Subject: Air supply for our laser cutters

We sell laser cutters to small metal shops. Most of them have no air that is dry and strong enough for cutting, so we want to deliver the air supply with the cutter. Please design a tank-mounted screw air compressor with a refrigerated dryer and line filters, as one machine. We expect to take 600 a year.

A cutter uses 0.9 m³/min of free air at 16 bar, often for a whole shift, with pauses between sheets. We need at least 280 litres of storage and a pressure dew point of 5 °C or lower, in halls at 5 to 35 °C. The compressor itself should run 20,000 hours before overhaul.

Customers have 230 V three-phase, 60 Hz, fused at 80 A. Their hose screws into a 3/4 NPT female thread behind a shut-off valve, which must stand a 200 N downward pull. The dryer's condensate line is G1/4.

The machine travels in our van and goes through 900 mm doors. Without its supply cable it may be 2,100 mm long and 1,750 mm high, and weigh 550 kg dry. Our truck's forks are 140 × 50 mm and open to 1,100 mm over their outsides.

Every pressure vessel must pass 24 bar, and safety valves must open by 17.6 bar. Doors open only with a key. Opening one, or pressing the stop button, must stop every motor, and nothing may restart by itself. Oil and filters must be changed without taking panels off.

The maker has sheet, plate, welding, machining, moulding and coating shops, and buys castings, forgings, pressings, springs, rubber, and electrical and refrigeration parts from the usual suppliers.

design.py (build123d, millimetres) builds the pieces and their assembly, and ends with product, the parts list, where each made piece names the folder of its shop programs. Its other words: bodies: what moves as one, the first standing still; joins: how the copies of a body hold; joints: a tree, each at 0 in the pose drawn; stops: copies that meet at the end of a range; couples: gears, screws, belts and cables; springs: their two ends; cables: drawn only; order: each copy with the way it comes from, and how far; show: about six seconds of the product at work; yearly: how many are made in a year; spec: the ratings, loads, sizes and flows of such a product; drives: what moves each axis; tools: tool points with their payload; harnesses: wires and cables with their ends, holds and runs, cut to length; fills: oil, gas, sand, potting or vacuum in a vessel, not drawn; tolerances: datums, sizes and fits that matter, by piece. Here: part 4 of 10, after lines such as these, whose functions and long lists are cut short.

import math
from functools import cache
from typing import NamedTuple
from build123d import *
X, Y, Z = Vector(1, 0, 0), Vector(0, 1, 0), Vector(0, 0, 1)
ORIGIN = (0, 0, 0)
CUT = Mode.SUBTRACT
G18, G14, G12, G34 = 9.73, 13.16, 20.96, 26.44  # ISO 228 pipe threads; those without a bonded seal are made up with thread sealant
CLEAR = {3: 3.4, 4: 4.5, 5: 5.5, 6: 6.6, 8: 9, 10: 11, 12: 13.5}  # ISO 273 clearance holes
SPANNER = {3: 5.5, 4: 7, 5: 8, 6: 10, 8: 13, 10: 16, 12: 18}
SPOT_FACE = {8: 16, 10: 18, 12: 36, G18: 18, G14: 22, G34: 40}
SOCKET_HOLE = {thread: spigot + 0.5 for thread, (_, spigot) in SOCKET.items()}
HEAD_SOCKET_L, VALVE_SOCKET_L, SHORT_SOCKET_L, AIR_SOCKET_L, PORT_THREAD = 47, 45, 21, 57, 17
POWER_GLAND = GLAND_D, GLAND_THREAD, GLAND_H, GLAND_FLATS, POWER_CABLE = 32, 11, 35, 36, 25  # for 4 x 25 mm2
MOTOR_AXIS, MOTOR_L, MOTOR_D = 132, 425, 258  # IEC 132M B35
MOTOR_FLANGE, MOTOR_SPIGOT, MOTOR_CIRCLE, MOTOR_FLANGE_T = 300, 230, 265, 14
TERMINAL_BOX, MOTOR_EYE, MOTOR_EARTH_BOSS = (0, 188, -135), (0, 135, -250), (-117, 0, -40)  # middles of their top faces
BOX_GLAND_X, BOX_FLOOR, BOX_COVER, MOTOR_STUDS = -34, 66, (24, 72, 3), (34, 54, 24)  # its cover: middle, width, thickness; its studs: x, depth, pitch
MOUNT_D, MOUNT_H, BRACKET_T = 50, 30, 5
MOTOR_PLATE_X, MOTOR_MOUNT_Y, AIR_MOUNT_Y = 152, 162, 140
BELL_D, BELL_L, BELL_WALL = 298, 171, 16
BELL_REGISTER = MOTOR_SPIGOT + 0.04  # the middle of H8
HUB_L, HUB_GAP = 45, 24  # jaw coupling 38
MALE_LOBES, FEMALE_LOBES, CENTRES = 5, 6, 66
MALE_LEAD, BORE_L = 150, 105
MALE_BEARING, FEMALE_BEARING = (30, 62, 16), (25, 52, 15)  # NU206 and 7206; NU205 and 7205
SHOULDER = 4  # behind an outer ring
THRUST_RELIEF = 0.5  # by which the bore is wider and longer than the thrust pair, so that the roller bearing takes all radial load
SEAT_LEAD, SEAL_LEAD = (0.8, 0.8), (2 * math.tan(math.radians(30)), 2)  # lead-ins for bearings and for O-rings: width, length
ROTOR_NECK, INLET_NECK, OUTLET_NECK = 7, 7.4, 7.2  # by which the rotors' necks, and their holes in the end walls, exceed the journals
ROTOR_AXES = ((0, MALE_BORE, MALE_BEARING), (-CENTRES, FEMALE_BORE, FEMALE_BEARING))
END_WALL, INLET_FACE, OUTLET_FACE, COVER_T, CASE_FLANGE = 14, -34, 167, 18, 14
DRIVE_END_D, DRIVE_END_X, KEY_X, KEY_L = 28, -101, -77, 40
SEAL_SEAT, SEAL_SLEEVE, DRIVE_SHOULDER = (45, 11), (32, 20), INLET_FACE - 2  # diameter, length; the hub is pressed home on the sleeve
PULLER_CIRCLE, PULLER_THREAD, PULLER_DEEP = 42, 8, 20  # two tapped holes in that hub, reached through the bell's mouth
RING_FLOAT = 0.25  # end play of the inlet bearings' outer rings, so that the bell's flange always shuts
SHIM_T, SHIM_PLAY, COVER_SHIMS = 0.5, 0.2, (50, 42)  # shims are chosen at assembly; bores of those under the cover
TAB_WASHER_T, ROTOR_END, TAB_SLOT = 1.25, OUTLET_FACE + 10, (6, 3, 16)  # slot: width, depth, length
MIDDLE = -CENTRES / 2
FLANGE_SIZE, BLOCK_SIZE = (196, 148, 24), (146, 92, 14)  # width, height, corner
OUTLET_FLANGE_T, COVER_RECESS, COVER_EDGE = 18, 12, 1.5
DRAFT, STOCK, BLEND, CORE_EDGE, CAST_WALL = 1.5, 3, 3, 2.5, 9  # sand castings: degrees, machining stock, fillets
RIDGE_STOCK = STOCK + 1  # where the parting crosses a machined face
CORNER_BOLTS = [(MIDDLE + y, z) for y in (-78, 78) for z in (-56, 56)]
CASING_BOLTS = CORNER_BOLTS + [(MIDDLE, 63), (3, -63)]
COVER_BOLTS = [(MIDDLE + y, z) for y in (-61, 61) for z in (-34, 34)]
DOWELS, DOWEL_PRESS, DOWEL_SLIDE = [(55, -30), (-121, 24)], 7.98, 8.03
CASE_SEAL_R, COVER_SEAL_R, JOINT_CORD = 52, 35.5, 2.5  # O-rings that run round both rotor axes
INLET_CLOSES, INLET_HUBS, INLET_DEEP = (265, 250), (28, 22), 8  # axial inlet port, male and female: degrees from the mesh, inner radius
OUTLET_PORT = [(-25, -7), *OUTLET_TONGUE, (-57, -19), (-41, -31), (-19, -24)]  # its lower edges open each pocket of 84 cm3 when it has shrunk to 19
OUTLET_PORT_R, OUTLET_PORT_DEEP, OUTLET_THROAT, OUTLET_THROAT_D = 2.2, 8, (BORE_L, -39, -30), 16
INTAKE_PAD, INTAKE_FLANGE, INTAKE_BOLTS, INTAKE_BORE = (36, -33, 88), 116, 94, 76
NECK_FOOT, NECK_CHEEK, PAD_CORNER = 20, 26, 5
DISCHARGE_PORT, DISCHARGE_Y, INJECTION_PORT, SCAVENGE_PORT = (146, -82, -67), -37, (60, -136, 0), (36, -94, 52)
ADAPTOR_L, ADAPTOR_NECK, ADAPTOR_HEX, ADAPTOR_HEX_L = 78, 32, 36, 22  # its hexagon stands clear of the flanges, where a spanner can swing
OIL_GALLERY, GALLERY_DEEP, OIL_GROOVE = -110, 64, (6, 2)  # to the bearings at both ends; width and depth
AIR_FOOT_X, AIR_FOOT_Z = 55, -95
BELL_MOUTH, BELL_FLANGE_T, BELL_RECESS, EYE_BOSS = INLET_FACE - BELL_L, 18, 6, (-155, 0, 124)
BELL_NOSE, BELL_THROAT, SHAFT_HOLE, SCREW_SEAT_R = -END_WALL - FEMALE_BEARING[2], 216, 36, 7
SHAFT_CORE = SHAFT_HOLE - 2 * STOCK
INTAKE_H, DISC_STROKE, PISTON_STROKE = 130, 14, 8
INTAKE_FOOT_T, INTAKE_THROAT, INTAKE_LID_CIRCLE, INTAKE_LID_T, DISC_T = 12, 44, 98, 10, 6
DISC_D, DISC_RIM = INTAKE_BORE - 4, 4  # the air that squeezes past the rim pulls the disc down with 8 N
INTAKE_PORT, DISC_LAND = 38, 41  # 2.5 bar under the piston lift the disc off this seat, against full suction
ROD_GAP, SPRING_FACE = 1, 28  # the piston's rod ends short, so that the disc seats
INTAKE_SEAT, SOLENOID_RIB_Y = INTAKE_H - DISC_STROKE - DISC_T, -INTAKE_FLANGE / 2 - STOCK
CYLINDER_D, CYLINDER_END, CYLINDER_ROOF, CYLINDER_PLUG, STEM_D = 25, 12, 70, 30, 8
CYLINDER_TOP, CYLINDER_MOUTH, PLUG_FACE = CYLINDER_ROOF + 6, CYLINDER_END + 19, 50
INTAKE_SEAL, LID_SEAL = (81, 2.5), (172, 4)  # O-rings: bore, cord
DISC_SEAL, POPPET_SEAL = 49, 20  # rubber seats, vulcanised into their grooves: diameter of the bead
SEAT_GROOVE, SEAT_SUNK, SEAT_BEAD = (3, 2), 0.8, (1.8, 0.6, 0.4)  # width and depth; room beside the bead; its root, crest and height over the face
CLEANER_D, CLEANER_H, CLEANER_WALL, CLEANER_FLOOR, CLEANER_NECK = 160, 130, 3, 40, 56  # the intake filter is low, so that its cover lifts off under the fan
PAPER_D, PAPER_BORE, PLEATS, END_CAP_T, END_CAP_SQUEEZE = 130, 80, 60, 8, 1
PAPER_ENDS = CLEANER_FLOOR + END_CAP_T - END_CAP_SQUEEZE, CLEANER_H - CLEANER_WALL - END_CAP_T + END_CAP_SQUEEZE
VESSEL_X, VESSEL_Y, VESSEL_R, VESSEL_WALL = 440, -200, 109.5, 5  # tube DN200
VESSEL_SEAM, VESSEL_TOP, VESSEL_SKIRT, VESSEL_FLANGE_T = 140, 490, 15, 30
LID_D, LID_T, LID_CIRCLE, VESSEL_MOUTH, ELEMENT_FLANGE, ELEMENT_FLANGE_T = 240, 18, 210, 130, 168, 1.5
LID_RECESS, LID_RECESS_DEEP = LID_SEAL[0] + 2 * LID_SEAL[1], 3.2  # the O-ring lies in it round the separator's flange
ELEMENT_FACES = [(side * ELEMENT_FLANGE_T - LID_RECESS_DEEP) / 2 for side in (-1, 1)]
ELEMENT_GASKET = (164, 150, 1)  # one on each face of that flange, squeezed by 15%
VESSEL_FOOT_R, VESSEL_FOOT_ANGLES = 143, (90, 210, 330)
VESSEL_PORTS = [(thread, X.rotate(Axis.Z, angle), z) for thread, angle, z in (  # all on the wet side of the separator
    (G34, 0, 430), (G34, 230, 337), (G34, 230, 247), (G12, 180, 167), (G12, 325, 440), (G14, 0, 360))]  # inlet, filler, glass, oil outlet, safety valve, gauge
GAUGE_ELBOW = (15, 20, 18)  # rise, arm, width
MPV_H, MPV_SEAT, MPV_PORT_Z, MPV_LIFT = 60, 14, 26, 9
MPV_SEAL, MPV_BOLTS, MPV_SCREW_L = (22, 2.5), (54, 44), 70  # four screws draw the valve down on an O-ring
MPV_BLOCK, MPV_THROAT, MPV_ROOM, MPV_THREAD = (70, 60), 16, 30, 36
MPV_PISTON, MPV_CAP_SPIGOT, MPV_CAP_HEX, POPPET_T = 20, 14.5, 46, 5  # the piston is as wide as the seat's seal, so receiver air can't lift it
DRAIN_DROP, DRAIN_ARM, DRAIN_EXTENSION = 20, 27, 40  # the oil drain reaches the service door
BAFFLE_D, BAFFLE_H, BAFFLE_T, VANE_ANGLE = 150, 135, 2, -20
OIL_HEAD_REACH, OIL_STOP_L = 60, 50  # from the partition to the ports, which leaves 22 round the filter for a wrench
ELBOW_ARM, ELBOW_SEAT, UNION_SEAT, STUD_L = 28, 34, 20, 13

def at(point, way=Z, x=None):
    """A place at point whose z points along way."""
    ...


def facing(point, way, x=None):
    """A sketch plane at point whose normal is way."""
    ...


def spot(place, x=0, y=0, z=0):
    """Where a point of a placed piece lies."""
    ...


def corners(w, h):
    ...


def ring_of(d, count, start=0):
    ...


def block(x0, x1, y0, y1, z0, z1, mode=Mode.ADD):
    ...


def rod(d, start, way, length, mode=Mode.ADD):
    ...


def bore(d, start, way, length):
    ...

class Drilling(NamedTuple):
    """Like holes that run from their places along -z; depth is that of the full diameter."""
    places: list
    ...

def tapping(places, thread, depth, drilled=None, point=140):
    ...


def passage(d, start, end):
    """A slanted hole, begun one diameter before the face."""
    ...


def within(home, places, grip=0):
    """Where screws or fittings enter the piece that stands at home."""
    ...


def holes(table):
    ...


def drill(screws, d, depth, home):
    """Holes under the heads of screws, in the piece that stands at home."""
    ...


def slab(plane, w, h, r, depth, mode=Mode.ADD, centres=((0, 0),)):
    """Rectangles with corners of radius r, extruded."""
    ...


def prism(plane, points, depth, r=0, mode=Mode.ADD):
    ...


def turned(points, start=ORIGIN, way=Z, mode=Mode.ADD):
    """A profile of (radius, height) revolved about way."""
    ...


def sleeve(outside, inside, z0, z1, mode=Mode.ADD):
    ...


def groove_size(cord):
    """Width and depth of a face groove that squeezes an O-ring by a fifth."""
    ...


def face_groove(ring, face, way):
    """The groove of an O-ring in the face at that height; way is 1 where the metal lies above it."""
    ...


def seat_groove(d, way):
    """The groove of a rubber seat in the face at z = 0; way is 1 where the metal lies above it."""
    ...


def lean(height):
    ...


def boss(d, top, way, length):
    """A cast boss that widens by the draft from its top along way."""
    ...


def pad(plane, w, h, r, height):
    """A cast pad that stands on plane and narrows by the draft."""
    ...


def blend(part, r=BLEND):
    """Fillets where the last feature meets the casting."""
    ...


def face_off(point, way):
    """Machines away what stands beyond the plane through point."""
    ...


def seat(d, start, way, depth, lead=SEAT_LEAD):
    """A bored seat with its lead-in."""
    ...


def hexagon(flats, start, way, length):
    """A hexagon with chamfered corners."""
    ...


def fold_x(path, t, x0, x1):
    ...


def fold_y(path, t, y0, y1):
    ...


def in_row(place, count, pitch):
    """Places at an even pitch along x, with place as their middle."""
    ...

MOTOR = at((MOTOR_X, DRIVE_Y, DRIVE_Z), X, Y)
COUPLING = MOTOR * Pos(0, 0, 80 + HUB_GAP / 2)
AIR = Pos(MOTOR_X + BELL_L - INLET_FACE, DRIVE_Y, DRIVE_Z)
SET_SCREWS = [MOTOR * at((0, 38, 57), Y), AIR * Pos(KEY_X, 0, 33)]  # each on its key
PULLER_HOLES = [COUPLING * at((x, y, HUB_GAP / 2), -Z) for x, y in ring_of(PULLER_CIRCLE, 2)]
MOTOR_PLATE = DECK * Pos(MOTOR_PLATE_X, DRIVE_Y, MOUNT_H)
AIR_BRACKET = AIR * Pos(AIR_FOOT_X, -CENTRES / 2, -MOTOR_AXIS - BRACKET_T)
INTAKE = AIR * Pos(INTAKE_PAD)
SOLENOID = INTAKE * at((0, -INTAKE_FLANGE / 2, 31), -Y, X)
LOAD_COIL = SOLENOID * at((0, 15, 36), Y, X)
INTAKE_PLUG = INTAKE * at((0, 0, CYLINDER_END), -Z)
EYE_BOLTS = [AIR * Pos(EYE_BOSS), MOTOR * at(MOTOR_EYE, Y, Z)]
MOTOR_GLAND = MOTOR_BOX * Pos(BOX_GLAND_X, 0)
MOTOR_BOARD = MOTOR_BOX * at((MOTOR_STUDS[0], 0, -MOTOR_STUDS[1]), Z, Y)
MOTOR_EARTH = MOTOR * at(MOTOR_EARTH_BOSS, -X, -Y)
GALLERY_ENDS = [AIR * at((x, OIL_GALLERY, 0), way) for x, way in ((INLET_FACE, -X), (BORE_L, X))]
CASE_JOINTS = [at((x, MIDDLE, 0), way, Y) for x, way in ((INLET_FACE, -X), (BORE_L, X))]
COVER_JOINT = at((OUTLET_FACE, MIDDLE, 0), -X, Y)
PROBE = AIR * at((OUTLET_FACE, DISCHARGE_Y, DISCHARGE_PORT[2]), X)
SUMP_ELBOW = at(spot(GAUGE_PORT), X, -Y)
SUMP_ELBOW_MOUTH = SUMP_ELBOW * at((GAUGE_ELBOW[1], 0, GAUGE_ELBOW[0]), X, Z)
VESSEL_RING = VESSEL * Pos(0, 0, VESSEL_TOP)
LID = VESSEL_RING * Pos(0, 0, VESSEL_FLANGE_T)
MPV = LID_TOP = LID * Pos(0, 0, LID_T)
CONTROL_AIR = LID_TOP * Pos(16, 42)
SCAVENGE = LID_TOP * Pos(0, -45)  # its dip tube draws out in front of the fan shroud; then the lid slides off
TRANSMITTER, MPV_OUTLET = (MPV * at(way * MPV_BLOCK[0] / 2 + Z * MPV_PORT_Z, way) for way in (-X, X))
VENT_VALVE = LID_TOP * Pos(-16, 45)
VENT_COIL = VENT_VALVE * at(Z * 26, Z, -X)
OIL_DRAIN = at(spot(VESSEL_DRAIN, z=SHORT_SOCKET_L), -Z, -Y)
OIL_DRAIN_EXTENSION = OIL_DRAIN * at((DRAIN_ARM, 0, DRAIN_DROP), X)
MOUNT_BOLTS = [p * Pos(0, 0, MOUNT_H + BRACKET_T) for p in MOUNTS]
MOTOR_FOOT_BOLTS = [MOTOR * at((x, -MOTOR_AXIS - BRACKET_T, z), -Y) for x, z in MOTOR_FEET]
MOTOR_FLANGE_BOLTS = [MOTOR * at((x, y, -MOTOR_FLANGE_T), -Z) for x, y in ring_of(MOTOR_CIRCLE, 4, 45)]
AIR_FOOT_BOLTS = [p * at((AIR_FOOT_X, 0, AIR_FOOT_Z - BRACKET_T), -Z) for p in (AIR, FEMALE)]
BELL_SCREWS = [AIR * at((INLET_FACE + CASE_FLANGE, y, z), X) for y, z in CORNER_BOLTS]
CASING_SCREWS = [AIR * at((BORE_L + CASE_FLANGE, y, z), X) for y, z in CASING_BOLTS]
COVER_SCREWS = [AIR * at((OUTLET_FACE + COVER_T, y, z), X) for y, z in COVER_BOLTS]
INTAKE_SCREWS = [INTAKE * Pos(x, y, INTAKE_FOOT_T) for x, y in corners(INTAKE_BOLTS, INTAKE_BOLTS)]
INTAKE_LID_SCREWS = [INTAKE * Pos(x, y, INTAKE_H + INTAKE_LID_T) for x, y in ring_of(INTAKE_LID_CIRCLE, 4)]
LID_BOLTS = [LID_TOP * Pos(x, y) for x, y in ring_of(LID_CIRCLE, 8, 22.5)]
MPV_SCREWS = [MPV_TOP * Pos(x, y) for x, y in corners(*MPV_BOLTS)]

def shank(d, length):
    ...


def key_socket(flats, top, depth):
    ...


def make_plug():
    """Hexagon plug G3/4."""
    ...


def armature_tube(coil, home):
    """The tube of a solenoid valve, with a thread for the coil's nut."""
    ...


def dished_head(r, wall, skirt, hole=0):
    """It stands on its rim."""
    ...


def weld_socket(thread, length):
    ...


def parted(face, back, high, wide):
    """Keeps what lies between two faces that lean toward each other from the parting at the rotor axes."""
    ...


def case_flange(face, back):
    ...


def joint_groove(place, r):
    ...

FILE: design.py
def oil_groove(x, way, start, end, deep=OIL_GROOVE[1]):
    """A groove along the line of centres."""
    with BuildSketch(facing((x, (start + end) / 2, 0), way, Y)) as groove:
        SlotCenterToCenter(end - start, OIL_GROOVE[0])
    extrude(groove.sketch, deep, mode=CUT)


def rotor_housing_casting():
    pad_x, pad_y, _ = INTAKE_PAD
    top = INTAKE_PAD[2] + STOCK
    with BuildPart() as part:
        with BuildSketch(Plane.YZ.offset(INLET_FACE)) as barrel:
            for y, rotor, _ in ROTOR_AXES:
                with Locations((y, 0)):
                    Circle(round(rotor / 2) + CAST_WALL)
            with Locations((OIL_GALLERY, 0)):
                Circle(CAST_WALL)
            fillet([v for v in barrel.vertices() if abs(v.Y) > 1], 12)
        extrude(amount=BORE_L - INLET_FACE)
        with BuildSketch(facing((pad_x, pad_y, NECK_FOOT), Z, X)) as neck:
            Circle(INTAKE_BORE / 2 + CAST_WALL + 3)
            with GridLocations(INTAKE_BOLTS, 0, 2, 1):  # cheeks for the screws of the intake valve
                RectangleRounded(NECK_CHEEK, INTAKE_BOLTS + NECK_CHEEK, PAD_CORNER)
            with Locations((0, SCAVENGE_PORT[1] - pad_y - RIDGE_STOCK)):  # rib for the scavenge fitting
                RectangleRounded(NECK_CHEEK, 32, PAD_CORNER, align=(Align.CENTER, Align.MIN))
            fillet(neck.vertices().sort_by_distance(ORIGIN)[:6], 2 * BLEND)
        extrude(amount=top - NECK_FOOT, taper=DRAFT)
        blend(part)
        case_flange(INLET_FACE - RIDGE_STOCK, INLET_FACE + CASE_FLANGE + 1.5)
        blend(part)
        case_flange(BORE_L + RIDGE_STOCK, BORE_L - OUTLET_FLANGE_T)
        blend(part)
        for y, _, _ in ROTOR_AXES:  # feet
            boss(26, (AIR_FOOT_X, y, AIR_FOOT_Z - STOCK), Z, -AIR_FOOT_Z)
            blend(part)
        turned([(0, -lean(17)), (17, 0), (17, 45), (0, 45)], Vector(INJECTION_PORT) - Y * STOCK, Y)
        blend(part)
    return part.part


def rotor_housing_core():
    """Rotor bores and bearing seats less their stock, the intake throat and the axial inlet port."""
    pad_x, pad_y, pad_z = INTAKE_PAD
    male, female = (Vector(y, 0) + Vector(side * 70, 0).rotate(Axis.Z, side * a) for (y, _, _), a, side in zip(ROTOR_AXES, INLET_CLOSES, (-1, 1)))
    with BuildPart() as part:
        with BuildSketch(Plane.YZ.offset(-INLET_DEEP)) as port:
            for y, rotor, _ in ROTOR_AXES:
                with Locations((y, 0)):
                    Circle(round(rotor / 2) - STOCK - 1)
            for (y, _, _), hub in zip(ROTOR_AXES, INLET_HUBS):
                with Locations((y, 0)):
                    Circle(hub, mode=CUT)
            Polygon((0, 0), (0, 8), (-CENTRES, 8), (-CENTRES, 0), female, male, align=None, mode=CUT)
            fillet(port.vertices(), BLEND)
        extrude(amount=INLET_DEEP + STOCK + CORE_EDGE)
        fillet(part.edges().group_by(Axis.X)[0], CORE_EDGE)
        for y, rotor, (journal, outside, _) in ROTOR_AXES:
            with BuildPart():
                rod(round(rotor) - 2 * STOCK, (STOCK, y, 0), X, BORE_L)
                fillet(edges().sort_by(Axis.X)[0], CORE_EDGE)
            rod(journal + 1, (STOCK, y, 0), -X, 30)
            rod(outside - 2 * STOCK, (-END_WALL - STOCK, y, 0), -X, -END_WALL - INLET_FACE)
            fillet(part.edges(Select.LAST).filter_by(GeomType.CIRCLE).group_by(SortBy.RADIUS)[-1].sort_by(Axis.X)[-1], CORE_EDGE)
        rod(INTAKE_BORE, (pad_x, pad_y, NECK_FOOT), Z, pad_z + STOCK - NECK_FOOT)  # right through the cusp between the bores
    return part.part


def screw_seats():
    """Outlines, as (z, x), of the seats milled from the side for the bell screws, each with its floor and its side."""
    x = INLET_FACE + CASE_FLANGE
    for y, z in CORNER_BOLTS:
        side, near, far = math.copysign(1, y), z - math.copysign(17, z), z + math.copysign(30, z)
        yield [(near, x), (far, x), (far, x + 15), (near, x + 15)], y - side * 9, side


ROTOR_HOUSING_HOLES = [
    Drilling([at((INLET_FACE, y, z), -X) for y, z in CORNER_BOLTS], CLEAR[10], CASE_FLANGE + 1),
    tapping(within(AIR, CASING_SCREWS, CASE_FLANGE), 10, OUTLET_FLANGE_T + 5),
    tapping(within(AIR, INTAKE_SCREWS, INTAKE_FOOT_T), 8, 16),
    tapping(within(AIR, AIR_FOOT_BOLTS, BRACKET_T), 10, 18),
    Drilling([at((BORE_L, y, z), X) for y, z in DOWELS], DOWEL_PRESS, OUTLET_FLANGE_T + 4, reamed=True),
    tapping([at(INJECTION_PORT, -Y)], G12, 16, drilled=19),
    Drilling([at(INJECTION_PORT, -Y)], 8, OIL_GALLERY - INJECTION_PORT[1] + 1),
    Drilling([at(INJECTION_PORT, -Y)], 3.5, 34),  # injects 20 litres a minute into the first closed pocket
    tapping(within(AIR, GALLERY_ENDS), 8, 14, drilled=GALLERY_DEEP),
    Drilling(within(AIR, GALLERY_ENDS[1:]), 6, BORE_L - INLET_FACE - GALLERY_DEEP + 1),  # joins the gallery's halves
    Drilling([at((-END_WALL, y, outside / 2 - 3.5), -X) for y, _, (_, outside, _) in ROTOR_AXES], 6, 8),  # drains of the inlet bearings
    tapping([at(SCAVENGE_PORT, -Y)], G18, 10, drilled=25),
]


def make_rotor_housing():
    with BuildPart() as part:
        add(rotor_housing_casting())
        add(rotor_housing_core(), mode=CUT)
        for point, way in ((X * INLET_FACE, -X), (X * BORE_L, X), (INTAKE_PAD, Z), (Z * AIR_FOOT_Z, -Z), (INJECTION_PORT, -Y)):
            face_off(point, way)
        bore(SPOT_FACE[G18], SCAVENGE_PORT, -Y, 10)
        for outline, floor, side in screw_seats():
            prism(Plane.ZX.offset(floor), outline, side * 40, SCREW_SEAT_R, CUT)
        for y, rotor, (journal, outside, _) in ROTOR_AXES:
            bore(rotor, (0, y, 0), X, BORE_L)
            bore(journal + INLET_NECK, (0, y, 0), -X, END_WALL)
            bore(outside - 2 * SHOULDER, (2 - END_WALL, y, 0), -X, 2)
            seat(outside, (INLET_FACE, y, 0), X, -END_WALL - INLET_FACE)  # H7
        for place in CASE_JOINTS:
            joint_groove(place, CASE_SEAL_R)
        oil_groove(INLET_FACE, X, OIL_GALLERY - 1, 0)
        holes(ROTOR_HOUSING_HOLES)
    return part.part


def outlet_casing_casting():
    """Drawn from the sand along the rotor axes."""
    _, port_y, port_z = DISCHARGE_PORT
    top, back, (w, h, r) = OUTLET_FACE + STOCK, BORE_L + CASE_FLANGE + 2, FLANGE_SIZE
    left, right = port_y - STOCK, DISCHARGE_Y + 22
    with BuildPart() as part:
        pad(facing((BORE_L - STOCK, MIDDLE, -10), X, Y), w, h + 20, r, back - BORE_L + STOCK)
        with BuildSketch(Plane.YZ.offset(back - 1)) as outline:
            with Locations((MIDDLE, 0)):
                RectangleRounded(*[size + 2.5 for size in BLOCK_SIZE])
            with Locations(((left + right) / 2, port_z + 10)):  # discharge chest
                RectangleRounded(right - left, 60, 4)
            fillet([v for v in outline.vertices() if abs(v.Y + BLOCK_SIZE[1] / 2) < 2 and left - 0.1 < v.X < right + 0.1], 3.5)
        extrude(amount=top - back + 1, taper=DRAFT)
        blend(part)
    return part.part


def outlet_casing_core(y, bearing):
    journal, outside, wide = bearing
    step, r = OUTLET_FACE - 3 * wide + STOCK, outside / 2 - STOCK
    with BuildPart() as part:
        turned([(0, BORE_L - STOCK), (journal / 2, BORE_L - STOCK), (journal / 2, step), (r, step), (r, OUTLET_FACE + STOCK), (0, OUTLET_FACE + STOCK)], Y * y, X)
        fillet(part.edges().filter_by(GeomType.CIRCLE).group_by(Axis.X)[1], BLEND)
    return part.part


# The gallery feeds the female bearings; the oil crosses in the cover, and leaves the male bearings for the suction side.
OUTLET_OIL_WAYS = [  # feed and drain of the outlet bearings: diameter, from, to
    (3, (BORE_L, OIL_GALLERY, 0), (OUTLET_FACE - 3 * FEMALE_BEARING[2] - 2, -CENTRES - 20, 0)),
    (4, (BORE_L, -24, 25), (OUTLET_FACE - 3 * MALE_BEARING[2], -15, 16)),
]
OUTLET_CASING_HOLES = [
    Drilling(within(AIR, CASING_SCREWS), CLEAR[10], CASE_FLANGE + 1),
    tapping(within(AIR, COVER_SCREWS, COVER_T), 8, 15),
    Drilling([at((BORE_L, y, z), -X) for y, z in DOWELS], DOWEL_SLIDE, CASE_FLANGE + 3, reamed=True),
    tapping([at(DISCHARGE_PORT, -Y)], G34, PORT_THREAD),
    Drilling([at(DISCHARGE_PORT, -Y)], 20, DISCHARGE_Y - DISCHARGE_PORT[1] + 8, point=118),
    passage(OUTLET_THROAT_D, OUTLET_THROAT, (DISCHARGE_PORT[0], DISCHARGE_Y, DISCHARGE_PORT[2])),
    tapping(within(AIR, [PROBE]), G14, 15),
    *[passage(d + 1, *ends)._replace(depth=8, point=180) for d, *ends in OUTLET_OIL_WAYS],  # flats for the drills to start on
    *[passage(*way) for way in OUTLET_OIL_WAYS],
]


def make_outlet_casing():
    with BuildPart() as part:
        add(outlet_casing_casting())
        face_off(X * BORE_L, -X)
        face_off(X * OUTLET_FACE, X)
        bore(SPOT_FACE[G34], DISCHARGE_PORT, -Y, 10)
        for y, z in CASING_BOLTS:
            bore(SPOT_FACE[10], (BORE_L + CASE_FLANGE, y, z), X, 5)
        for y, _, (journal, outside, wide) in ROTOR_AXES:
            bore(journal + OUTLET_NECK, (BORE_L, y, 0), X, OUTLET_FACE - BORE_L)
            bore(outside - 2 * SHOULDER, (OUTLET_FACE, y, 0), -X, 3 * wide + 2)
            bore(outside, (OUTLET_FACE, y, 0), -X, 3 * wide)  # H7
            seat(outside + THRUST_RELIEF, (OUTLET_FACE, y, 0), -X, 2 * wide + THRUST_RELIEF)
        prism(Plane.YZ.offset(BORE_L), OUTLET_PORT, OUTLET_PORT_DEEP, OUTLET_PORT_R, CUT)
        holes(OUTLET_CASING_HOLES)
    return part.part


ADAPTOR_STUD = [(G34 / 2 - 1.5, -STUD_L - 3), (G34 / 2, -STUD_L - 1.5), (G34 / 2, 0), (ADAPTOR_NECK / 2, 0),
                (ADAPTOR_NECK / 2, ADAPTOR_L - ADAPTOR_HEX_L - 3), (21, ADAPTOR_L - ADAPTOR_HEX_L)]
ADAPTOR_MOUTH, ADAPTOR_BORE = [(17.5, ADAPTOR_L), (21, ADAPTOR_L - 2)], 17
ADAPTOR_RELIEF = (23.8, -3, 0)  # diameter, from, to
ADAPTOR_PORT = tapping([Pos(0, 0, ADAPTOR_L)], G34, PORT_THREAD)


def make_discharge_adaptor():
    with BuildPart() as part:
        turned([(0, ADAPTOR_STUD[0][1]), *ADAPTOR_STUD, *ADAPTOR_MOUTH[::-1], (0, ADAPTOR_L)])
        with BuildSketch():
            RegularPolygon(ADAPTOR_HEX / 2, 6, major_radius=False)
        extrude(amount=ADAPTOR_L, both=True, mode=Mode.INTERSECT)
        sleeve(G34 + 1, *ADAPTOR_RELIEF, CUT)
        bore(ADAPTOR_BORE, Z * ADAPTOR_L, -Z, 2 * ADAPTOR_L)
        holes([ADAPTOR_PORT])
    return part.part


BEARING_COVER_HOLES = [Drilling([at((OUTLET_FACE, y, z), -X) for y, z in COVER_BOLTS], CLEAR[8], COVER_T + 1)]


def make_bearing_cover():
    with BuildPart() as part:
        slab(facing((OUTLET_FACE, MIDDLE, 0), X, Y), *BLOCK_SIZE, COVER_T)
        chamfer(part.faces().sort_by(Axis.X)[-1].edges(), COVER_EDGE)
        for y, _, (_, outside, _) in ROTOR_AXES:
            bore(outside - 2 * SHOULDER, (OUTLET_FACE, y, 0), X, COVER_RECESS)
            bore(outside + SHIM_PLAY, (OUTLET_FACE, y, 0), X, SHIM_T)
        oil_groove(OUTLET_FACE, X, -CENTRES, 0)
        joint_groove(COVER_JOINT, COVER_SEAL_R)
        holes(BEARING_COVER_HOLES)
    return part.part


def bell_housing_casting():
    mouth, back, wall = BELL_MOUTH - 2 * STOCK - 1, BELL_MOUTH + BELL_FLANGE_T, INLET_FACE - BELL_WALL
    rim, neck = BELL_D / 2, (wall - 2.5, 58)
    with BuildPart() as part:
        with BuildSketch(facing(ORIGIN, Y, X)) as profile:
            Polygon((mouth, 0), (wall + 2, 0), (wall + 2, 64), (neck[0], 63), neck, (back + 4, 115), (back, rim), (mouth, rim), align=None)
            for corner, r in ((neck, BLEND), ((back + 4, 115), 2 * BLEND), ((back, rim), BLEND)):
                fillet(profile.vertices().sort_by_distance(corner)[0], r)
        revolve(axis=Axis.X)
        parted(BELL_MOUTH - 2 * STOCK, 0, MOTOR_FLANGE, MOTOR_FLANGE)
        case_flange(BELL_NOSE + RIDGE_STOCK, wall)
        boss(32, Vector(EYE_BOSS) + Z * STOCK, -Z, 45)
        blend(part)
    return part.part


def bell_housing_core():
    mouth, back, wall = BELL_MOUTH - 2 * STOCK - 1, BELL_MOUTH + BELL_FLANGE_T, INLET_FACE - BELL_WALL - STOCK
    nose = BELL_NOSE + RIDGE_STOCK + 1
    with BuildPart() as part:
        with BuildSketch() as profile:
            Polygon((mouth, 0), (nose, 0), (nose, SHAFT_CORE / 2), (wall, SHAFT_CORE / 2), (wall, 49), (back, BELL_THROAT / 2 - 1), (mouth, BELL_THROAT / 2), align=None)
            fillet(profile.vertices().sort_by_distance((wall, 49))[0], 2 * BLEND)
        revolve(axis=Axis.X)
    return part.part


# Rings that hold the inlet bearings: axis, outside, inside, height. The male one centres the bell in the bearing's seat.
BELL_RINGS = [(y, outside - (0.6 if y else 0.04), outside - 2 * SHOULDER, -END_WALL - wide - INLET_FACE - RING_FLOAT) for y, _, (_, outside, wide) in ROTOR_AXES]
BELL_SPIGOT = (INLET_FACE + 2, 0, -BELL_RINGS[0][1] / 2)
BELL_HOUSING_HOLES = [
    tapping(within(AIR, MOTOR_FLANGE_BOLTS, MOTOR_FLANGE_T), 12, BELL_FLANGE_T + 8),
    tapping(within(AIR, BELL_SCREWS, CASE_FLANGE), 10, BELL_WALL + 4),
    tapping([Pos(EYE_BOSS)], 12, 24, drilled=34),
    Drilling([Pos(KEY_X, 0, 80)], 10, 22),  # for the key of the hub's set screw
    Drilling([at((BELL_MOUTH + 36, 0, -114), Z.rotate(Axis.Y, 156))], 8, 20),  # lets out what the shaft seal weeps
]


def make_bell_housing():
    """IEC 132 B5 bell at one end; at the other it carries the shaft seal and holds the inlet bearings."""
    with BuildPart() as part:
        add(bell_housing_casting())
        add(bell_housing_core(), mode=CUT)
        face_off(X * BELL_MOUTH, -X)
        face_off(X * INLET_FACE, X)
        for y, outside, inside, high in BELL_RINGS:
            turned([(inside / 2, 0), (outside / 2, 0), (outside / 2, high), (inside / 2, high)], (INLET_FACE, y, 0), X)
        oil_groove(INLET_FACE, X, OIL_GALLERY, 0, 6)
        seat(BELL_REGISTER, X * BELL_MOUTH, X, BELL_RECESS)
        bore(SHAFT_HOLE, X * INLET_FACE, -X, BELL_WALL + STOCK)
        seat(SEAL_SEAT[0], X * INLET_FACE, -X, SEAL_SEAT[1])
        bore(SPOT_FACE[12], EYE_BOSS, Z, 2 * STOCK)
        holes(BELL_HOUSING_HOLES)
    return part.part


@cache
def make_joint_seal(r):
    """An O-ring as it lies in its groove round both rotor axes."""
    with BuildPart() as part:
        with BuildSketch(Plane.XY.offset(-groove_size(JOINT_CORD)[1] / 2), mode=Mode.PRIVATE) as groove:
            SlotCenterToCenter(CENTRES, 2 * r)
        path = groove.sketch.wire()
        with BuildSketch(facing(path @ 0, path % 0)):
            Circle(JOINT_CORD / 2)
        sweep(path=path)
    return part.part


@cache
def make_oil_jet():
    """It meters two litres a minute to the bearings of one end."""
    with BuildPart() as part:
        shank(8, 8)
        key_socket(4, 0, 4)
        bore(1, ORIGIN, -Z, 8)
    return part.part


def make_tab_washer(d, nut):
    """DIN 5406 MB: the inner tab lies in the rotor's slot, and one outer tab is bent into the nut."""
    with BuildPart() as part:
        with BuildSketch():
            Circle(nut / 2 - 3)
            with PolarLocations(nut / 2 - 1, 12, 360 / 13, 360 * 12 / 13):
                Rectangle(5, 4)
            Circle(d / 2 + 0.1, mode=CUT)
        extrude(amount=TAB_WASHER_T)
        block(d / 2 - 2.5, nut / 2 - 0.5, -2.4, 2.4, 0, TAB_WASHER_T)
        block(nut / 2 - 0.5 - TAB_WASHER_T, nut / 2 - 0.5, -2.4, 2.4, 0, 6)
    return part.part


@cache
def make_bearing_outer_ring(size):
    d, outside, wide = size
    with BuildPart() as part:
        rod(outside, ORIGIN, Z, wide)
        chamfer(part.edges().filter_by(GeomType.CIRCLE), 1)
        bore((d + 3 * outside) / 4 + 0.1, ORIGIN, Z, wide)
    return part.part


@cache
def make_bearing_inner_ring(size):
    """With the ring that its rollers or balls sweep."""
    d, outside, wide = size
    with BuildPart() as part:
        sleeve((3 * d + outside) / 4 + 2, d, 0, wide)
        sleeve((d + 3 * outside) / 4, d + 4, 3, wide - 3)
    return part.part


def make_shim(inside, outside):
    """Those on the rotors set the outlet gap; those under the cover take up the outer rings' end play, so that the gap stays set."""
    with BuildPart() as part:
        sleeve(outside, inside + 0.1, -SHIM_T, 0)
    return part.part


def make_lock_nut(d, outside):
    """DIN 981 KM nut."""
    with BuildPart() as part:
        turned([(d / 2, 0), (outside / 2 - 3, 0), (outside / 2, 2), (outside / 2, 7), (d / 2, 7)])
        with PolarLocations(outside / 2, 4):
            Box(4, 5, 14, mode=CUT)
    return part.part


def make_seal_sleeve():
    """Its lead-in opens the lip of the shaft seal."""
    inside, r, length = DRIVE_END_D / 2, SEAL_SLEEVE[0] / 2, SEAL_SLEEVE[1]
    with BuildPart() as part:
        turned([(inside, 0), (r, 0), (r, length - SEAL_LEAD[1]), (r - SEAL_LEAD[0], length), (inside, length)])
    return part.part


def make_shaft_seal():
    r, rim = SEAL_SLEEVE[0] / 2, SEAL_SEAT[0] / 2
    with BuildPart() as part:
        turned([(r + 1.5, 0), (rim, 0), (rim, 7), (rim - 1.5, 7), (rim - 1.5, 2), (r + 2.5, 2), (r + 2, 6.5), (r, 5)])
    return part.part


def make_rotor_key():
    with BuildPart() as part:
        with BuildSketch():
            SlotOverall(KEY_L, 8)
        extrude(amount=7)
    return part.part


# ======== Motor, coupling and mounts ========

def make_motor_housing():
    """Flange face on z = 0, terminal box toward +y."""
    front, back = -60, 103 - MOTOR_L
    with BuildPart() as part:
        with BuildSketch(Plane.XY.offset(back)):
            Circle(113)
            with PolarLocations(MOTOR_D / 2 - 10, 28):
                Rectangle(20, 4)
        extrude(amount=front - back)
        rod(222, ORIGIN, -Z, -front)
        rod(MOTOR_FLANGE, ORIGIN, -Z, MOTOR_FLANGE_T)
        rod(MOTOR_SPIGOT - 0.04, ORIGIN, Z, 4)
        for side in (-1, 1):
            block(side * 70, side * 128, -MOTOR_AXIS, 15 - MOTOR_AXIS, -290, -66)
            block(side * 70, side * 86, -MOTOR_AXIS, -70, -290, -66)
        lid = facing(TERMINAL_BOX, -Y, X)
        slab(lid, 120, 120, 8, 88)
        slab(lid, 124, 124, 10, 14)
        slab(lid.offset(GLAND_THREAD + 1), 112, 112, 12, BOX_FLOOR - GLAND_THREAD - 1, CUT)
        slab(lid, BOX_COVER[1] - 14, 96, 8, GLAND_THREAD + 1, CUT, [(BOX_COVER[0], 0)])  # the cover lifts off beside the gland
        board = MOTOR.inverse() * MOTOR_BOARD
        slab(Plane(board), 4 * MOTOR_STUDS[2], 24, 3, MOTOR_STUDS[1] - BOX_FLOOR)
        for post in in_row(board, 4, MOTOR_STUDS[2]):  # U, V, W and earth, each with its nut
            rod(6, spot(post), Y, 12)
            hexagon(SPANNER[6], spot(post, z=2), Y, 5)
        boss(30, MOTOR_EYE, -Y, 30)
        boss(16, MOTOR_EARTH_BOSS, X, 10)
        drill([MOTOR_EARTH], 6, 12, MOTOR)
        drill([MOTOR_GLAND], GLAND_D, GLAND_THREAD + 1, MOTOR)
        drill(EYE_BOLTS[1:], 12, 23, MOTOR)
        drill(MOTOR_FLANGE_BOLTS, 14.5, MOTOR_FLANGE_T, MOTOR)
        drill(MOTOR_FOOT_BOLTS, 12, BRACKET_T + 15, MOTOR)
        bore(38.2, (0, 0, 4), -Z, MOTOR_L)
    return part.part


def make_motor_box_cover():
    """Its four captive screws are drawn as one with it"""
    x, w, t = BOX_COVER
    with BuildPart() as part:
        slab(Plane.XY, w, 120, 8, t, centres=[(x, 0)])
        slab(Plane.XY.offset(t), 9, 9, 4, 3, centres=[(x + dx, y) for dx, y in corners(w - 16, 108)])
    return part.part


def make_motor_cowl():
    r = MOTOR_D / 2
    with BuildPart() as part:
        turned([(0, 0), (r - 12, 0), (r, 12), (r, 103), (r - 2, 103), (r - 2, 13), (r - 13, 2), (0, 2)], (0, 0, -MOTOR_L))
        slab(Plane.XY.offset(-MOTOR_L), 8, 72, 0, 2, CUT, [(13 * k, y) for k in range(-6, 7) for y in (-39, 39)])
    return part.part


def make_motor_shaft():
    with BuildPart() as part:
        rod(38, (0, 0, 80), -Z, MOTOR_L + 55)
        block(-5, 5, 10, 22, 5, 75)  # key 10 x 8
        with Locations((0, 0, 52 - MOTOR_L)), PolarLocations(55, 7):
            Box(80, 3, 40)
    return part.part


def coupling_sectors(count, start, inner, z0, z1):
    half = 50 * math.tan(math.radians(11.25))
    with BuildSketch(Plane.XY.offset(z0)) as sectors:
        with PolarLocations(0, count, start):
            Polygon((5, 0), (5, -half / 10), (50, -half), (50, half), (5, half / 10), align=None)
        Circle(40, mode=Mode.INTERSECT)
        Circle(inner, mode=CUT)
    extrude(sectors.sketch, z1 - z0, dir=Z)


def make_coupling_hub(shaft, key, side):
    """Origin in the middle of the spider; side -1 is the motor's hub."""
    with BuildPart() as part:
        rod(80, (0, 0, side * HUB_GAP / 2), Z * side, HUB_L)
        coupling_sectors(4, 22.5 * (1 + side), 27, *sorted((side * HUB_GAP / 2, side * (3 - HUB_GAP / 2))))
        bore(shaft, ORIGIN, Z * side, 60)
        block(-key / 2, key / 2, 0, shaft / 2 + 3.3, 0, side * 60, CUT)
        drill([p * Pos(0, 0, 8) for p in SET_SCREWS], 8, 24, COUPLING)
        drill(PULLER_HOLES, PULLER_THREAD, PULLER_DEEP, COUPLING)
    return part.part


def make_coupling_spider():
    with BuildPart() as part:
        sleeve(53.4, 38.5, 3 - HUB_GAP / 2, HUB_GAP / 2 - 3)
        coupling_sectors(8, 22.5, 22, 3 - HUB_GAP / 2, HUB_GAP / 2 - 3)
    return part.part


def make_motor_plate():
    half = MOTOR_MOUNT_Y + 28
    with BuildPart() as part:
        fold_y([(120, -25), (120, BRACKET_T), (-120, BRACKET_T), (-120, -25)], BRACKET_T, -half, half)
        drill(MOTOR_FOOT_BOLTS + MOUNT_BOLTS[:2], CLEAR[10], BRACKET_T, MOTOR_PLATE)
    return part.part


def make_air_end_bracket():
    half, high = AIR_MOUNT_Y + 28, MOTOR_AXIS + AIR_FOOT_Z
    with BuildPart() as part:
        fold_x([(-half, 0), (-70 - high, 0), (-70, high), (70, high), (70 + high, 0), (half, 0)], BRACKET_T, -40, 40)
        drill(AIR_FOOT_BOLTS + MOUNT_BOLTS[2:], CLEAR[10], BRACKET_T, AIR_BRACKET)
    return part.part


@cache
def make_rubber_mount():
    with BuildPart() as part:
        rod(MOUNT_D, ORIGIN, Z, MOUNT_H)
        shank(10, 28)
        bore(10, (0, 0, MOUNT_H), -Z, 13)
    return part.part


# ======== Intake valve and filter ========

def intake_valve_casting():
    top, foot = INTAKE_H + STOCK, INTAKE_FOOT_T + 2
    with BuildPart() as part:
        pad(Plane.XY.offset(-STOCK), INTAKE_FLANGE + 14, INTAKE_FLANGE + 14, 18, foot + STOCK)
        with BuildSketch(Plane.XY.offset(foot - 1)) as outline:  # with a rib under each screw of the lid; the wide one carries the solenoid
            Circle(INTAKE_BORE / 2 + CAST_WALL + 2)
            with PolarLocations(INTAKE_LID_CIRCLE / 2, 4):
                Circle(10)
            with Locations((0, SOLENOID_RIB_Y)):
                Circle(20, align=(Align.CENTER, Align.MIN))
            fillet(outline.vertices().sort_by_distance(ORIGIN)[:8], 8)
        extrude(amount=top - foot + 1, taper=DRAFT)
        blend(part)
    return part.part


def intake_valve_core():
    """The air's way round the control cylinder, which stands on two ribs."""
    r, throat, top = INTAKE_BORE / 2, INTAKE_PORT / 2 - STOCK, INTAKE_H + STOCK
    with BuildPart() as part:
        turned([(0, -STOCK), (r, -STOCK), (r, INTAKE_SEAT - 14), (r - 6, INTAKE_SEAT - 8), (throat, INTAKE_SEAT - 8),
                (throat, INTAKE_SEAT + STOCK), (r - STOCK, INTAKE_SEAT + STOCK), (r - STOCK, top), (0, top)])
        fillet([e for e in part.edges().filter_by(GeomType.CIRCLE).filter_by_position(Axis.Z, 0, INTAKE_H) if e.radius > throat + 1], BLEND)
        bore(42, Z * (CYLINDER_END - STOCK), Z, CYLINDER_TOP - CYLINDER_END + 2 * STOCK)
        slab(facing((0, -r, 40), Y, X), 14, 44, 6, 2 * r, CUT)
        blend(part)
    return part.part

INTAKE_BODY_HOLES = [
    Drilling([at((x, y, 0), -Z) for x, y in corners(INTAKE_BOLTS, INTAKE_BOLTS)], CLEAR[8], INTAKE_FOOT_T + 2),
    tapping(within(INTAKE, [INTAKE_PLUG]), CYLINDER_PLUG, 16.5, drilled=CYLINDER_MOUTH - CYLINDER_END, point=180),
    Drilling([Pos(0, 0, CYLINDER_TOP)], STEM_D, 8, reamed=True),
    Drilling([Pos(9.5, 0, CYLINDER_TOP)], 5, 7),  # lets the suction into the spring's room, where it helps the piston
    Drilling([Pos(30, 0, INTAKE_SEAT)], 3.5, 9),  # bypass for starting
    Drilling(within(INTAKE, INTAKE_SCREWS, -STOCK), SPOT_FACE[8], STOCK, point=180),
    tapping(within(INTAKE, INTAKE_LID_SCREWS, INTAKE_LID_T), 6, 17),
    tapping(within(INTAKE, [SOLENOID]), G14, 12.5, drilled=15),
    Drilling(within(INTAKE, [SOLENOID]), 4, 45),
]


def make_intake_valve_body():
    with BuildPart() as part:
        add(intake_valve_casting())
        add(intake_valve_core(), mode=CUT)
        face_off(ORIGIN, -Z)
        face_off(Z * INTAKE_H, Z)
        bore(INTAKE_BORE, Z * INTAKE_SEAT, Z, INTAKE_H)
        bore(INTAKE_PORT, Z * INTAKE_SEAT, -Z, 9)
        bore(SPRING_FACE, Z * CYLINDER_TOP, Z, STOCK)
        bore(PLUG_FACE, Z * CYLINDER_END, -Z, CYLINDER_END)
        seat(CYLINDER_D, Z * CYLINDER_MOUTH, Z, CYLINDER_ROOF - CYLINDER_MOUTH, SEAL_LEAD)
        bore(SPOT_FACE[G14], within(INTAKE, [SOLENOID])[0].position, -Y, 10)
        face_groove(INTAKE_SEAL, 0, 1)
        face_groove(INTAKE_SEAL, INTAKE_H, -1)
        holes(INTAKE_BODY_HOLES)
    return part.part


INTAKE_LID_PROFILE = [(55.5, 0), (56, 0.5), (56, INTAKE_LID_T - 0.5), (55.5, INTAKE_LID_T), (28, INTAKE_LID_T), (28, 43), (27, 45)]
INTAKE_LID_HOLES = [Drilling([at((x, y, 0), -Z) for x, y in ring_of(INTAKE_LID_CIRCLE, 4)], CLEAR[6], INTAKE_LID_T + 1)]


def make_intake_valve_lid():
    with BuildPart() as part:
        turned([(INTAKE_THROAT / 2, 0), *INTAKE_LID_PROFILE, (INTAKE_THROAT / 2, INTAKE_LID_PROFILE[-1][1])])
        holes(INTAKE_LID_HOLES)
    return part.part


DISC_STEM = [(4.8, -32), (5.5, -30), (5.5, -DISC_T), (DISC_LAND / 2, -DISC_T), (DISC_LAND / 2 + 2, -DISC_RIM),
             (DISC_D / 2 - 0.5, -DISC_RIM), (DISC_D / 2, 0.5 - DISC_RIM), (DISC_D / 2, 0)]
DISC_CROWN = [(6, 12), (8, 10), (8, 0)]
DISC_GUIDE = Drilling([at(Z * DISC_STEM[0][1], -Z)], STEM_D + 0.1, 18 + DISC_STROKE + ROD_GAP, point=180)


def make_intake_disc():
    """Its origin is the face that shuts on the lid."""
    with BuildPart() as part:
        turned([(0, DISC_STEM[0][1]), *DISC_STEM, *DISC_CROWN[::-1], (0, DISC_CROWN[0][1])])
        holes([DISC_GUIDE])
        seat_groove(DISC_SEAL, -1)
    return part.part


def make_rubber_seat(d):
    """It is bonded to the floor and both walls of its groove; the metal face at z = 0 limits the squeeze of the bead."""
    (wide, deep), (root, crest, high) = SEAT_GROOVE, SEAT_BEAD
    half = [(wide / 2, -deep), (wide / 2, -SEAT_SUNK), (root / 2, -SEAT_SUNK), (crest / 2, high)]
    with BuildPart() as part:
        turned([(d / 2 + r, z) for r, z in half] + [(d / 2 - r, z) for r, z in half[::-1]])
    return part.part


STEM_R, PISTON_R, PISTON_COLLAR = STEM_D / 2 - 0.04, CYLINDER_D / 2 - 0.05, 44 - PISTON_STROKE
PISTON_STEM = [(3, 90), (STEM_R, 88.5), (STEM_R, PISTON_COLLAR), (6, PISTON_COLLAR), (6, 17), (PISTON_R - 0.5, 17), (PISTON_R, 16), (PISTON_R, 7)]
PISTON_FOOT = [(4.5, 0), (5, 0.5), (5, 7)]
PISTON_GROOVE = (CYLINDER_D - 4, 10.3, 13.7)  # diameter, from, to


def make_intake_piston():
    """Its foot rests on the plug; its collar stops on the cylinder's roof."""
    with BuildPart() as part:
        turned([(0, 0), *PISTON_FOOT, *PISTON_STEM[::-1], (0, PISTON_STEM[0][1])])
        sleeve(CYLINDER_D, *PISTON_GROOVE, CUT)
    return part.part


def make_intake_plug():
    with BuildPart() as part:
        rod(36, ORIGIN, Z, 4)
        shank(CYLINDER_PLUG, 16.5)
        key_socket(17, 4, 8)
    return part.part


def make_load_solenoid():
    """Control air enters at its outer end."""
    with BuildPart() as part:
        shank(G14, 10)
        hexagon(17, ORIGIN, Z, 10)
        block(-15, 15, -15, 15, 10, 50)
        hexagon(14, Z * 50, Z, 14)
        armature_tube(LOAD_COIL, SOLENOID)
    return part.part


def make_intake_filter():
    """The base; the hose clip draws its slit neck onto the intake valve."""
    r, neck, floor = CLEANER_D / 2, CLEANER_NECK / 2 - 0.1, CLEANER_FLOOR
    with BuildPart() as part:
        turned([(neck, 0), (33, 0), (33, floor - 8), (r, floor - 4), (r, floor), (neck, floor)])
        sleeve(CLEANER_D - 2 * CLEANER_WALL, CLEANER_D - 4 * CLEANER_WALL, floor, floor + 12)
        with Locations(Z * (floor + 7)), PolarLocations(r - CLEANER_WALL - 1.4, 4, 15):
            Sphere(2, -90, 90, 180, rotation=(0, 0, -90), align=None)  # barbs
        slab(Plane.XY, 2, CLEANER_D, 0, 20, CUT)
    return part.part


def make_intake_element():
    """Pleated paper, drawn as one with its perforated core"""
    tips, roots = ring_of(PAPER_D - 4, PLEATS), ring_of(PAPER_BORE + 14, PLEATS, 180 / PLEATS)
    with BuildPart() as part:
        prism(Plane.XY.offset(PAPER_ENDS[0]), [p for pleat in zip(tips, roots) for p in pleat], PAPER_ENDS[1] - PAPER_ENDS[0])
        bore(PAPER_BORE + 10, ORIGIN, Z, CLEANER_H)
        slab(Plane.XY.offset(PAPER_ENDS[0] + 10), 1.5, PAPER_D, 0, PAPER_ENDS[1] - PAPER_ENDS[0] - 20, CUT)  # the pores of the paper
    return part.part


@cache
def make_element_cap():
    """The cover squeezes it against the filter's housing."""
    with BuildPart() as part:
        sleeve(PAPER_D, PAPER_BORE, 0, END_CAP_T)
    return part.part


def make_intake_filter_cover():
    r, t = CLEANER_D / 2, CLEANER_WALL
    with BuildPart() as part:
        rod(CLEANER_D, Z * CLEANER_FLOOR, Z, CLEANER_H - CLEANER_FLOOR)
        fillet(part.edges().sort_by(Axis.Z)[-1], 10)
        offset(amount=-t, openings=part.faces().sort_by(Axis.Z)[0])
        with Locations(Z * (CLEANER_FLOOR + 40)), PolarLocations(r, 12):
            Box(4 * t, 8, 40, mode=CUT)
        with Locations(Z * (CLEANER_FLOOR + 7)), PolarLocations(r, 4, 15):
            Box(4 * t, 3, 3, mode=CUT)
    return part.part


def make_filter_clamp():
    with BuildPart() as part:
        sleeve(68, 66, 0, 12)
        block(33.5, 42, -10, 10, 0, 12)
    return part.part


def make_sensor(length):
    """A sensor with a G1/4 stud and a plug on top."""
    with BuildPart() as part:
        shank(G14, 12)
        hexagon(19, ORIGIN, Z, 8)
        rod(18, ORIGIN, Z, length - 12)
        rod(12, ORIGIN, Z, length)
    return part.part


# ======== Oil vessel and oil circuit ========

def make_vessel_shell():
    with BuildPart() as part:
        sleeve(2 * VESSEL_R, 2 * (VESSEL_R - VESSEL_WALL), VESSEL_SEAM, VESSEL_TOP)
        for thread, way, z in VESSEL_PORTS:
            bore(SOCKET_HOLE[thread], (0, 0, z), way, VESSEL_R + 1)
    return part.part


def make_vessel_head():
    return dished_head(VESSEL_R, VESSEL_WALL, VESSEL_SKIRT, SOCKET_HOLE[G12])


def make_large_socket():
    return weld_socket(G34, SHORT_SOCKET_L)


def make_small_socket():
    return weld_socket(G12, SHORT_SOCKET_L)


@cache
def make_vessel_foot():
    with BuildPart() as part:
        fold_y([(VESSEL_R, VESSEL_SEAM + 60), (VESSEL_R, 0), (VESSEL_FOOT_R + 17, 0)], BRACKET_T, -18, 18)
        bore(CLEAR[8] + 1, (VESSEL_FOOT_R, 0, 0), Z, BRACKET_T)
    return part.part


VESSEL_FLANGE_HOLES = [tapping(within(VESSEL_RING, LID_BOLTS, LID_T), 12, 20, drilled=23.5, point=118)]  # blind


def make_vessel_flange():
    with BuildPart() as part:
        sleeve(LID_D, VESSEL_MOUTH, 0, VESSEL_FLANGE_T)
        bore(LID_RECESS, (0, 0, VESSEL_FLANGE_T), -Z, LID_RECESS_DEEP)
        holes(VESSEL_FLANGE_HOLES)
    return part.part


def make_vessel_baffle():
    with BuildPart() as part:
        sleeve(BAFFLE_D, BAFFLE_D - 2 * BAFFLE_T, -BAFFLE_H, 0)
    return part.part


def make_swirl_vane():
    """It closes the ring round the baffle on one side of the inlet, so that the air spins its oil onto the shell."""
    with BuildPart() as part:
        block(BAFFLE_D / 2, VESSEL_R - VESSEL_WALL - 1, -BAFFLE_T / 2, BAFFLE_T / 2, -100, -5)
    return part.part


def make_separator_element():
    low, top = ELEMENT_FACES
    with BuildPart() as part:
        turned([(0, -145), (60, -145), (60, -12), (64.5, -8), (64.5, low), (ELEMENT_FLANGE / 2, low), (ELEMENT_FLANGE / 2, top), (50, top), (50, -141), (0, -141)])
        block(-61, 61, -0.75, 0.75, -130, -10, CUT)  # the pores of the medium
    return part.part


@cache
def make_separator_gasket():
    outside, inside, t = ELEMENT_GASKET
    with BuildPart() as part:
        sleeve(outside, inside, 0, t)  # without the staple that leads static charge across it
    return part.part


VESSEL_LID_HOLES = [
    Drilling(within(LID, LID_BOLTS), CLEAR[12], LID_T + 1),
    Drilling(within(LID, [MPV]), MPV_THROAT, LID_T + 1),
    tapping(within(LID, MPV_SCREWS, MPV_H), 6, 12, drilled=14, point=118),  # blind
    tapping(within(LID, [SCAVENGE, CONTROL_AIR, VENT_VALVE]), G18, LID_T + 4),
]


def make_vessel_lid():
    with BuildPart() as part:
        rod(LID_D, ORIGIN, Z, LID_T)
        holes(VESSEL_LID_HOLES)
    return part.part


def make_scavenge_fitting():
    with BuildPart() as part:
        hexagon(14, ORIGIN, Z, 24)
        rod(G18, ORIGIN, -Z, 8)
        rod(6, ORIGIN, -Z, LID_T + 138)
        bore(4, (0, 0, 24), -Z, 200)
    return part.part


def make_small_fitting():
    with BuildPart() as part:
        hexagon(14, ORIGIN, Z, 20)
        shank(G18, 8)
        bore(4, (0, 0, -8), Z, 28)
    return part.part


def make_scavenge_check_valve():
    """It keeps the air end's oil from flooding the separator when the rotors stop."""
    with BuildPart() as part:
        shank(G18, 8)
        rod(12, ORIGIN, Z, 30)
        hexagon(14, ORIGIN, Z, 18)
        hexagon(14, Z * 22, Z, 12)
        bore(4, (0, 0, -8), Z, 42)
    return part.part


def make_vent_valve():
    """Open without current, it blows the vessel down through a sintered silencer, so that the motor starts unloaded."""
    with BuildPart() as part:
        shank(G18, 8)
        slab(Plane.XY, 20, 20, 4, 26)
        armature_tube(VENT_COIL, VENT_VALVE)
        hexagon(13, (0, 10, 14), Y, 5)
        turned([(0, 0), (5.5, 0), (4, 17), (0, 17)], (0, 15, 14), Y)
        bore(3, Z * -8, Z, 16)
    return part.part


def make_oil_drain_elbow():
    corner = Z * DRAIN_DROP
    with BuildPart() as part:
        shank(G12, STUD_L)
        slab(Plane.XY, 26, 26, 4, DRAIN_DROP + 13)
        rod(25, corner, X, DRAIN_ARM)
        bore(14, corner + Z * 8, -Z, 50)
        bore(13, corner, X, DRAIN_ARM)
        drill([OIL_DRAIN_EXTENSION], G12, STUD_L + 1, OIL_DRAIN)
    return part.part


def make_oil_drain_extension():
    with BuildPart() as part:
        shank(G12, STUD_L)
        hexagon(27, ORIGIN, Z, DRAIN_EXTENSION)
        bore(14, Z * -STUD_L, Z, DRAIN_EXTENSION + STUD_L)
        bore(G12, Z * DRAIN_EXTENSION, -Z, STUD_L)
    return part.part


def make_filler_plug():
    """Its groove hisses as soon as the seal lifts, while the thread still holds."""
    with BuildPart() as part:
        add(make_plug())
        block(G34 / 2 - 2.5, G34, -1, 1, -STUD_L, 0, CUT)
    return part.part


def make_gauge_elbow():
    rise, arm, wide = GAUGE_ELBOW
    with BuildPart() as part:
        shank(G14, 11)
        slab(Plane.XY, wide, wide, 3, rise + wide / 2)
        rod(wide - 1, Z * rise, X, arm)
        bore(7, Z * (rise + 4), -Z, 40)
        bore(6, Z * rise, X, arm)
        drill([SUMP_ELBOW_MOUTH], G14, STUD_L, SUMP_ELBOW)
    return part.part


def make_oil_stop_valve():
    """At rest its spring holds back the oil of cooler and vessel, 0.06 bar of head, from the air end. Without its poppet"""
    with BuildPart() as part:
        shank(G12, STUD_L)
        hexagon(27, ORIGIN, Z, OIL_STOP_L)
        bore(12, Z * -STUD_L, Z, OIL_STOP_L + STUD_L)
        bore(G12, Z * OIL_STOP_L, -Z, STUD_L + 1)
    return part.part


def make_sight_glass():
    with BuildPart() as part:
        hexagon(32, ORIGIN, Z, 10)
        shank(G34, 11)
        bore(18, (0, 0, 10), -Z, 21)
        bore(22, (0, 0, 2), Z, 6)
    return part.part


def make_sight_glass_window():
    with BuildPart() as part:
        rod(22, (0, 0, 2), Z, 6)
    return part.part


MPV_CAP_HOLE = tapping([Pos(0, 0, MPV_H)], MPV_THREAD, MPV_CAP_SPIGOT, drilled=18, point=180)
MPV_BODY_HOLES = [
    tapping(within(MPV, [MPV_OUTLET]), G34, 16, drilled=19, point=180),
    Drilling(within(MPV, [MPV_OUTLET]), 18, 24),
    tapping(within(MPV, [TRANSMITTER]), G14, 14.5, drilled=22),
    Drilling([at((x, y, 0), -Z) for x, y in corners(*MPV_BOLTS)], CLEAR[6], MPV_H + 1),
]
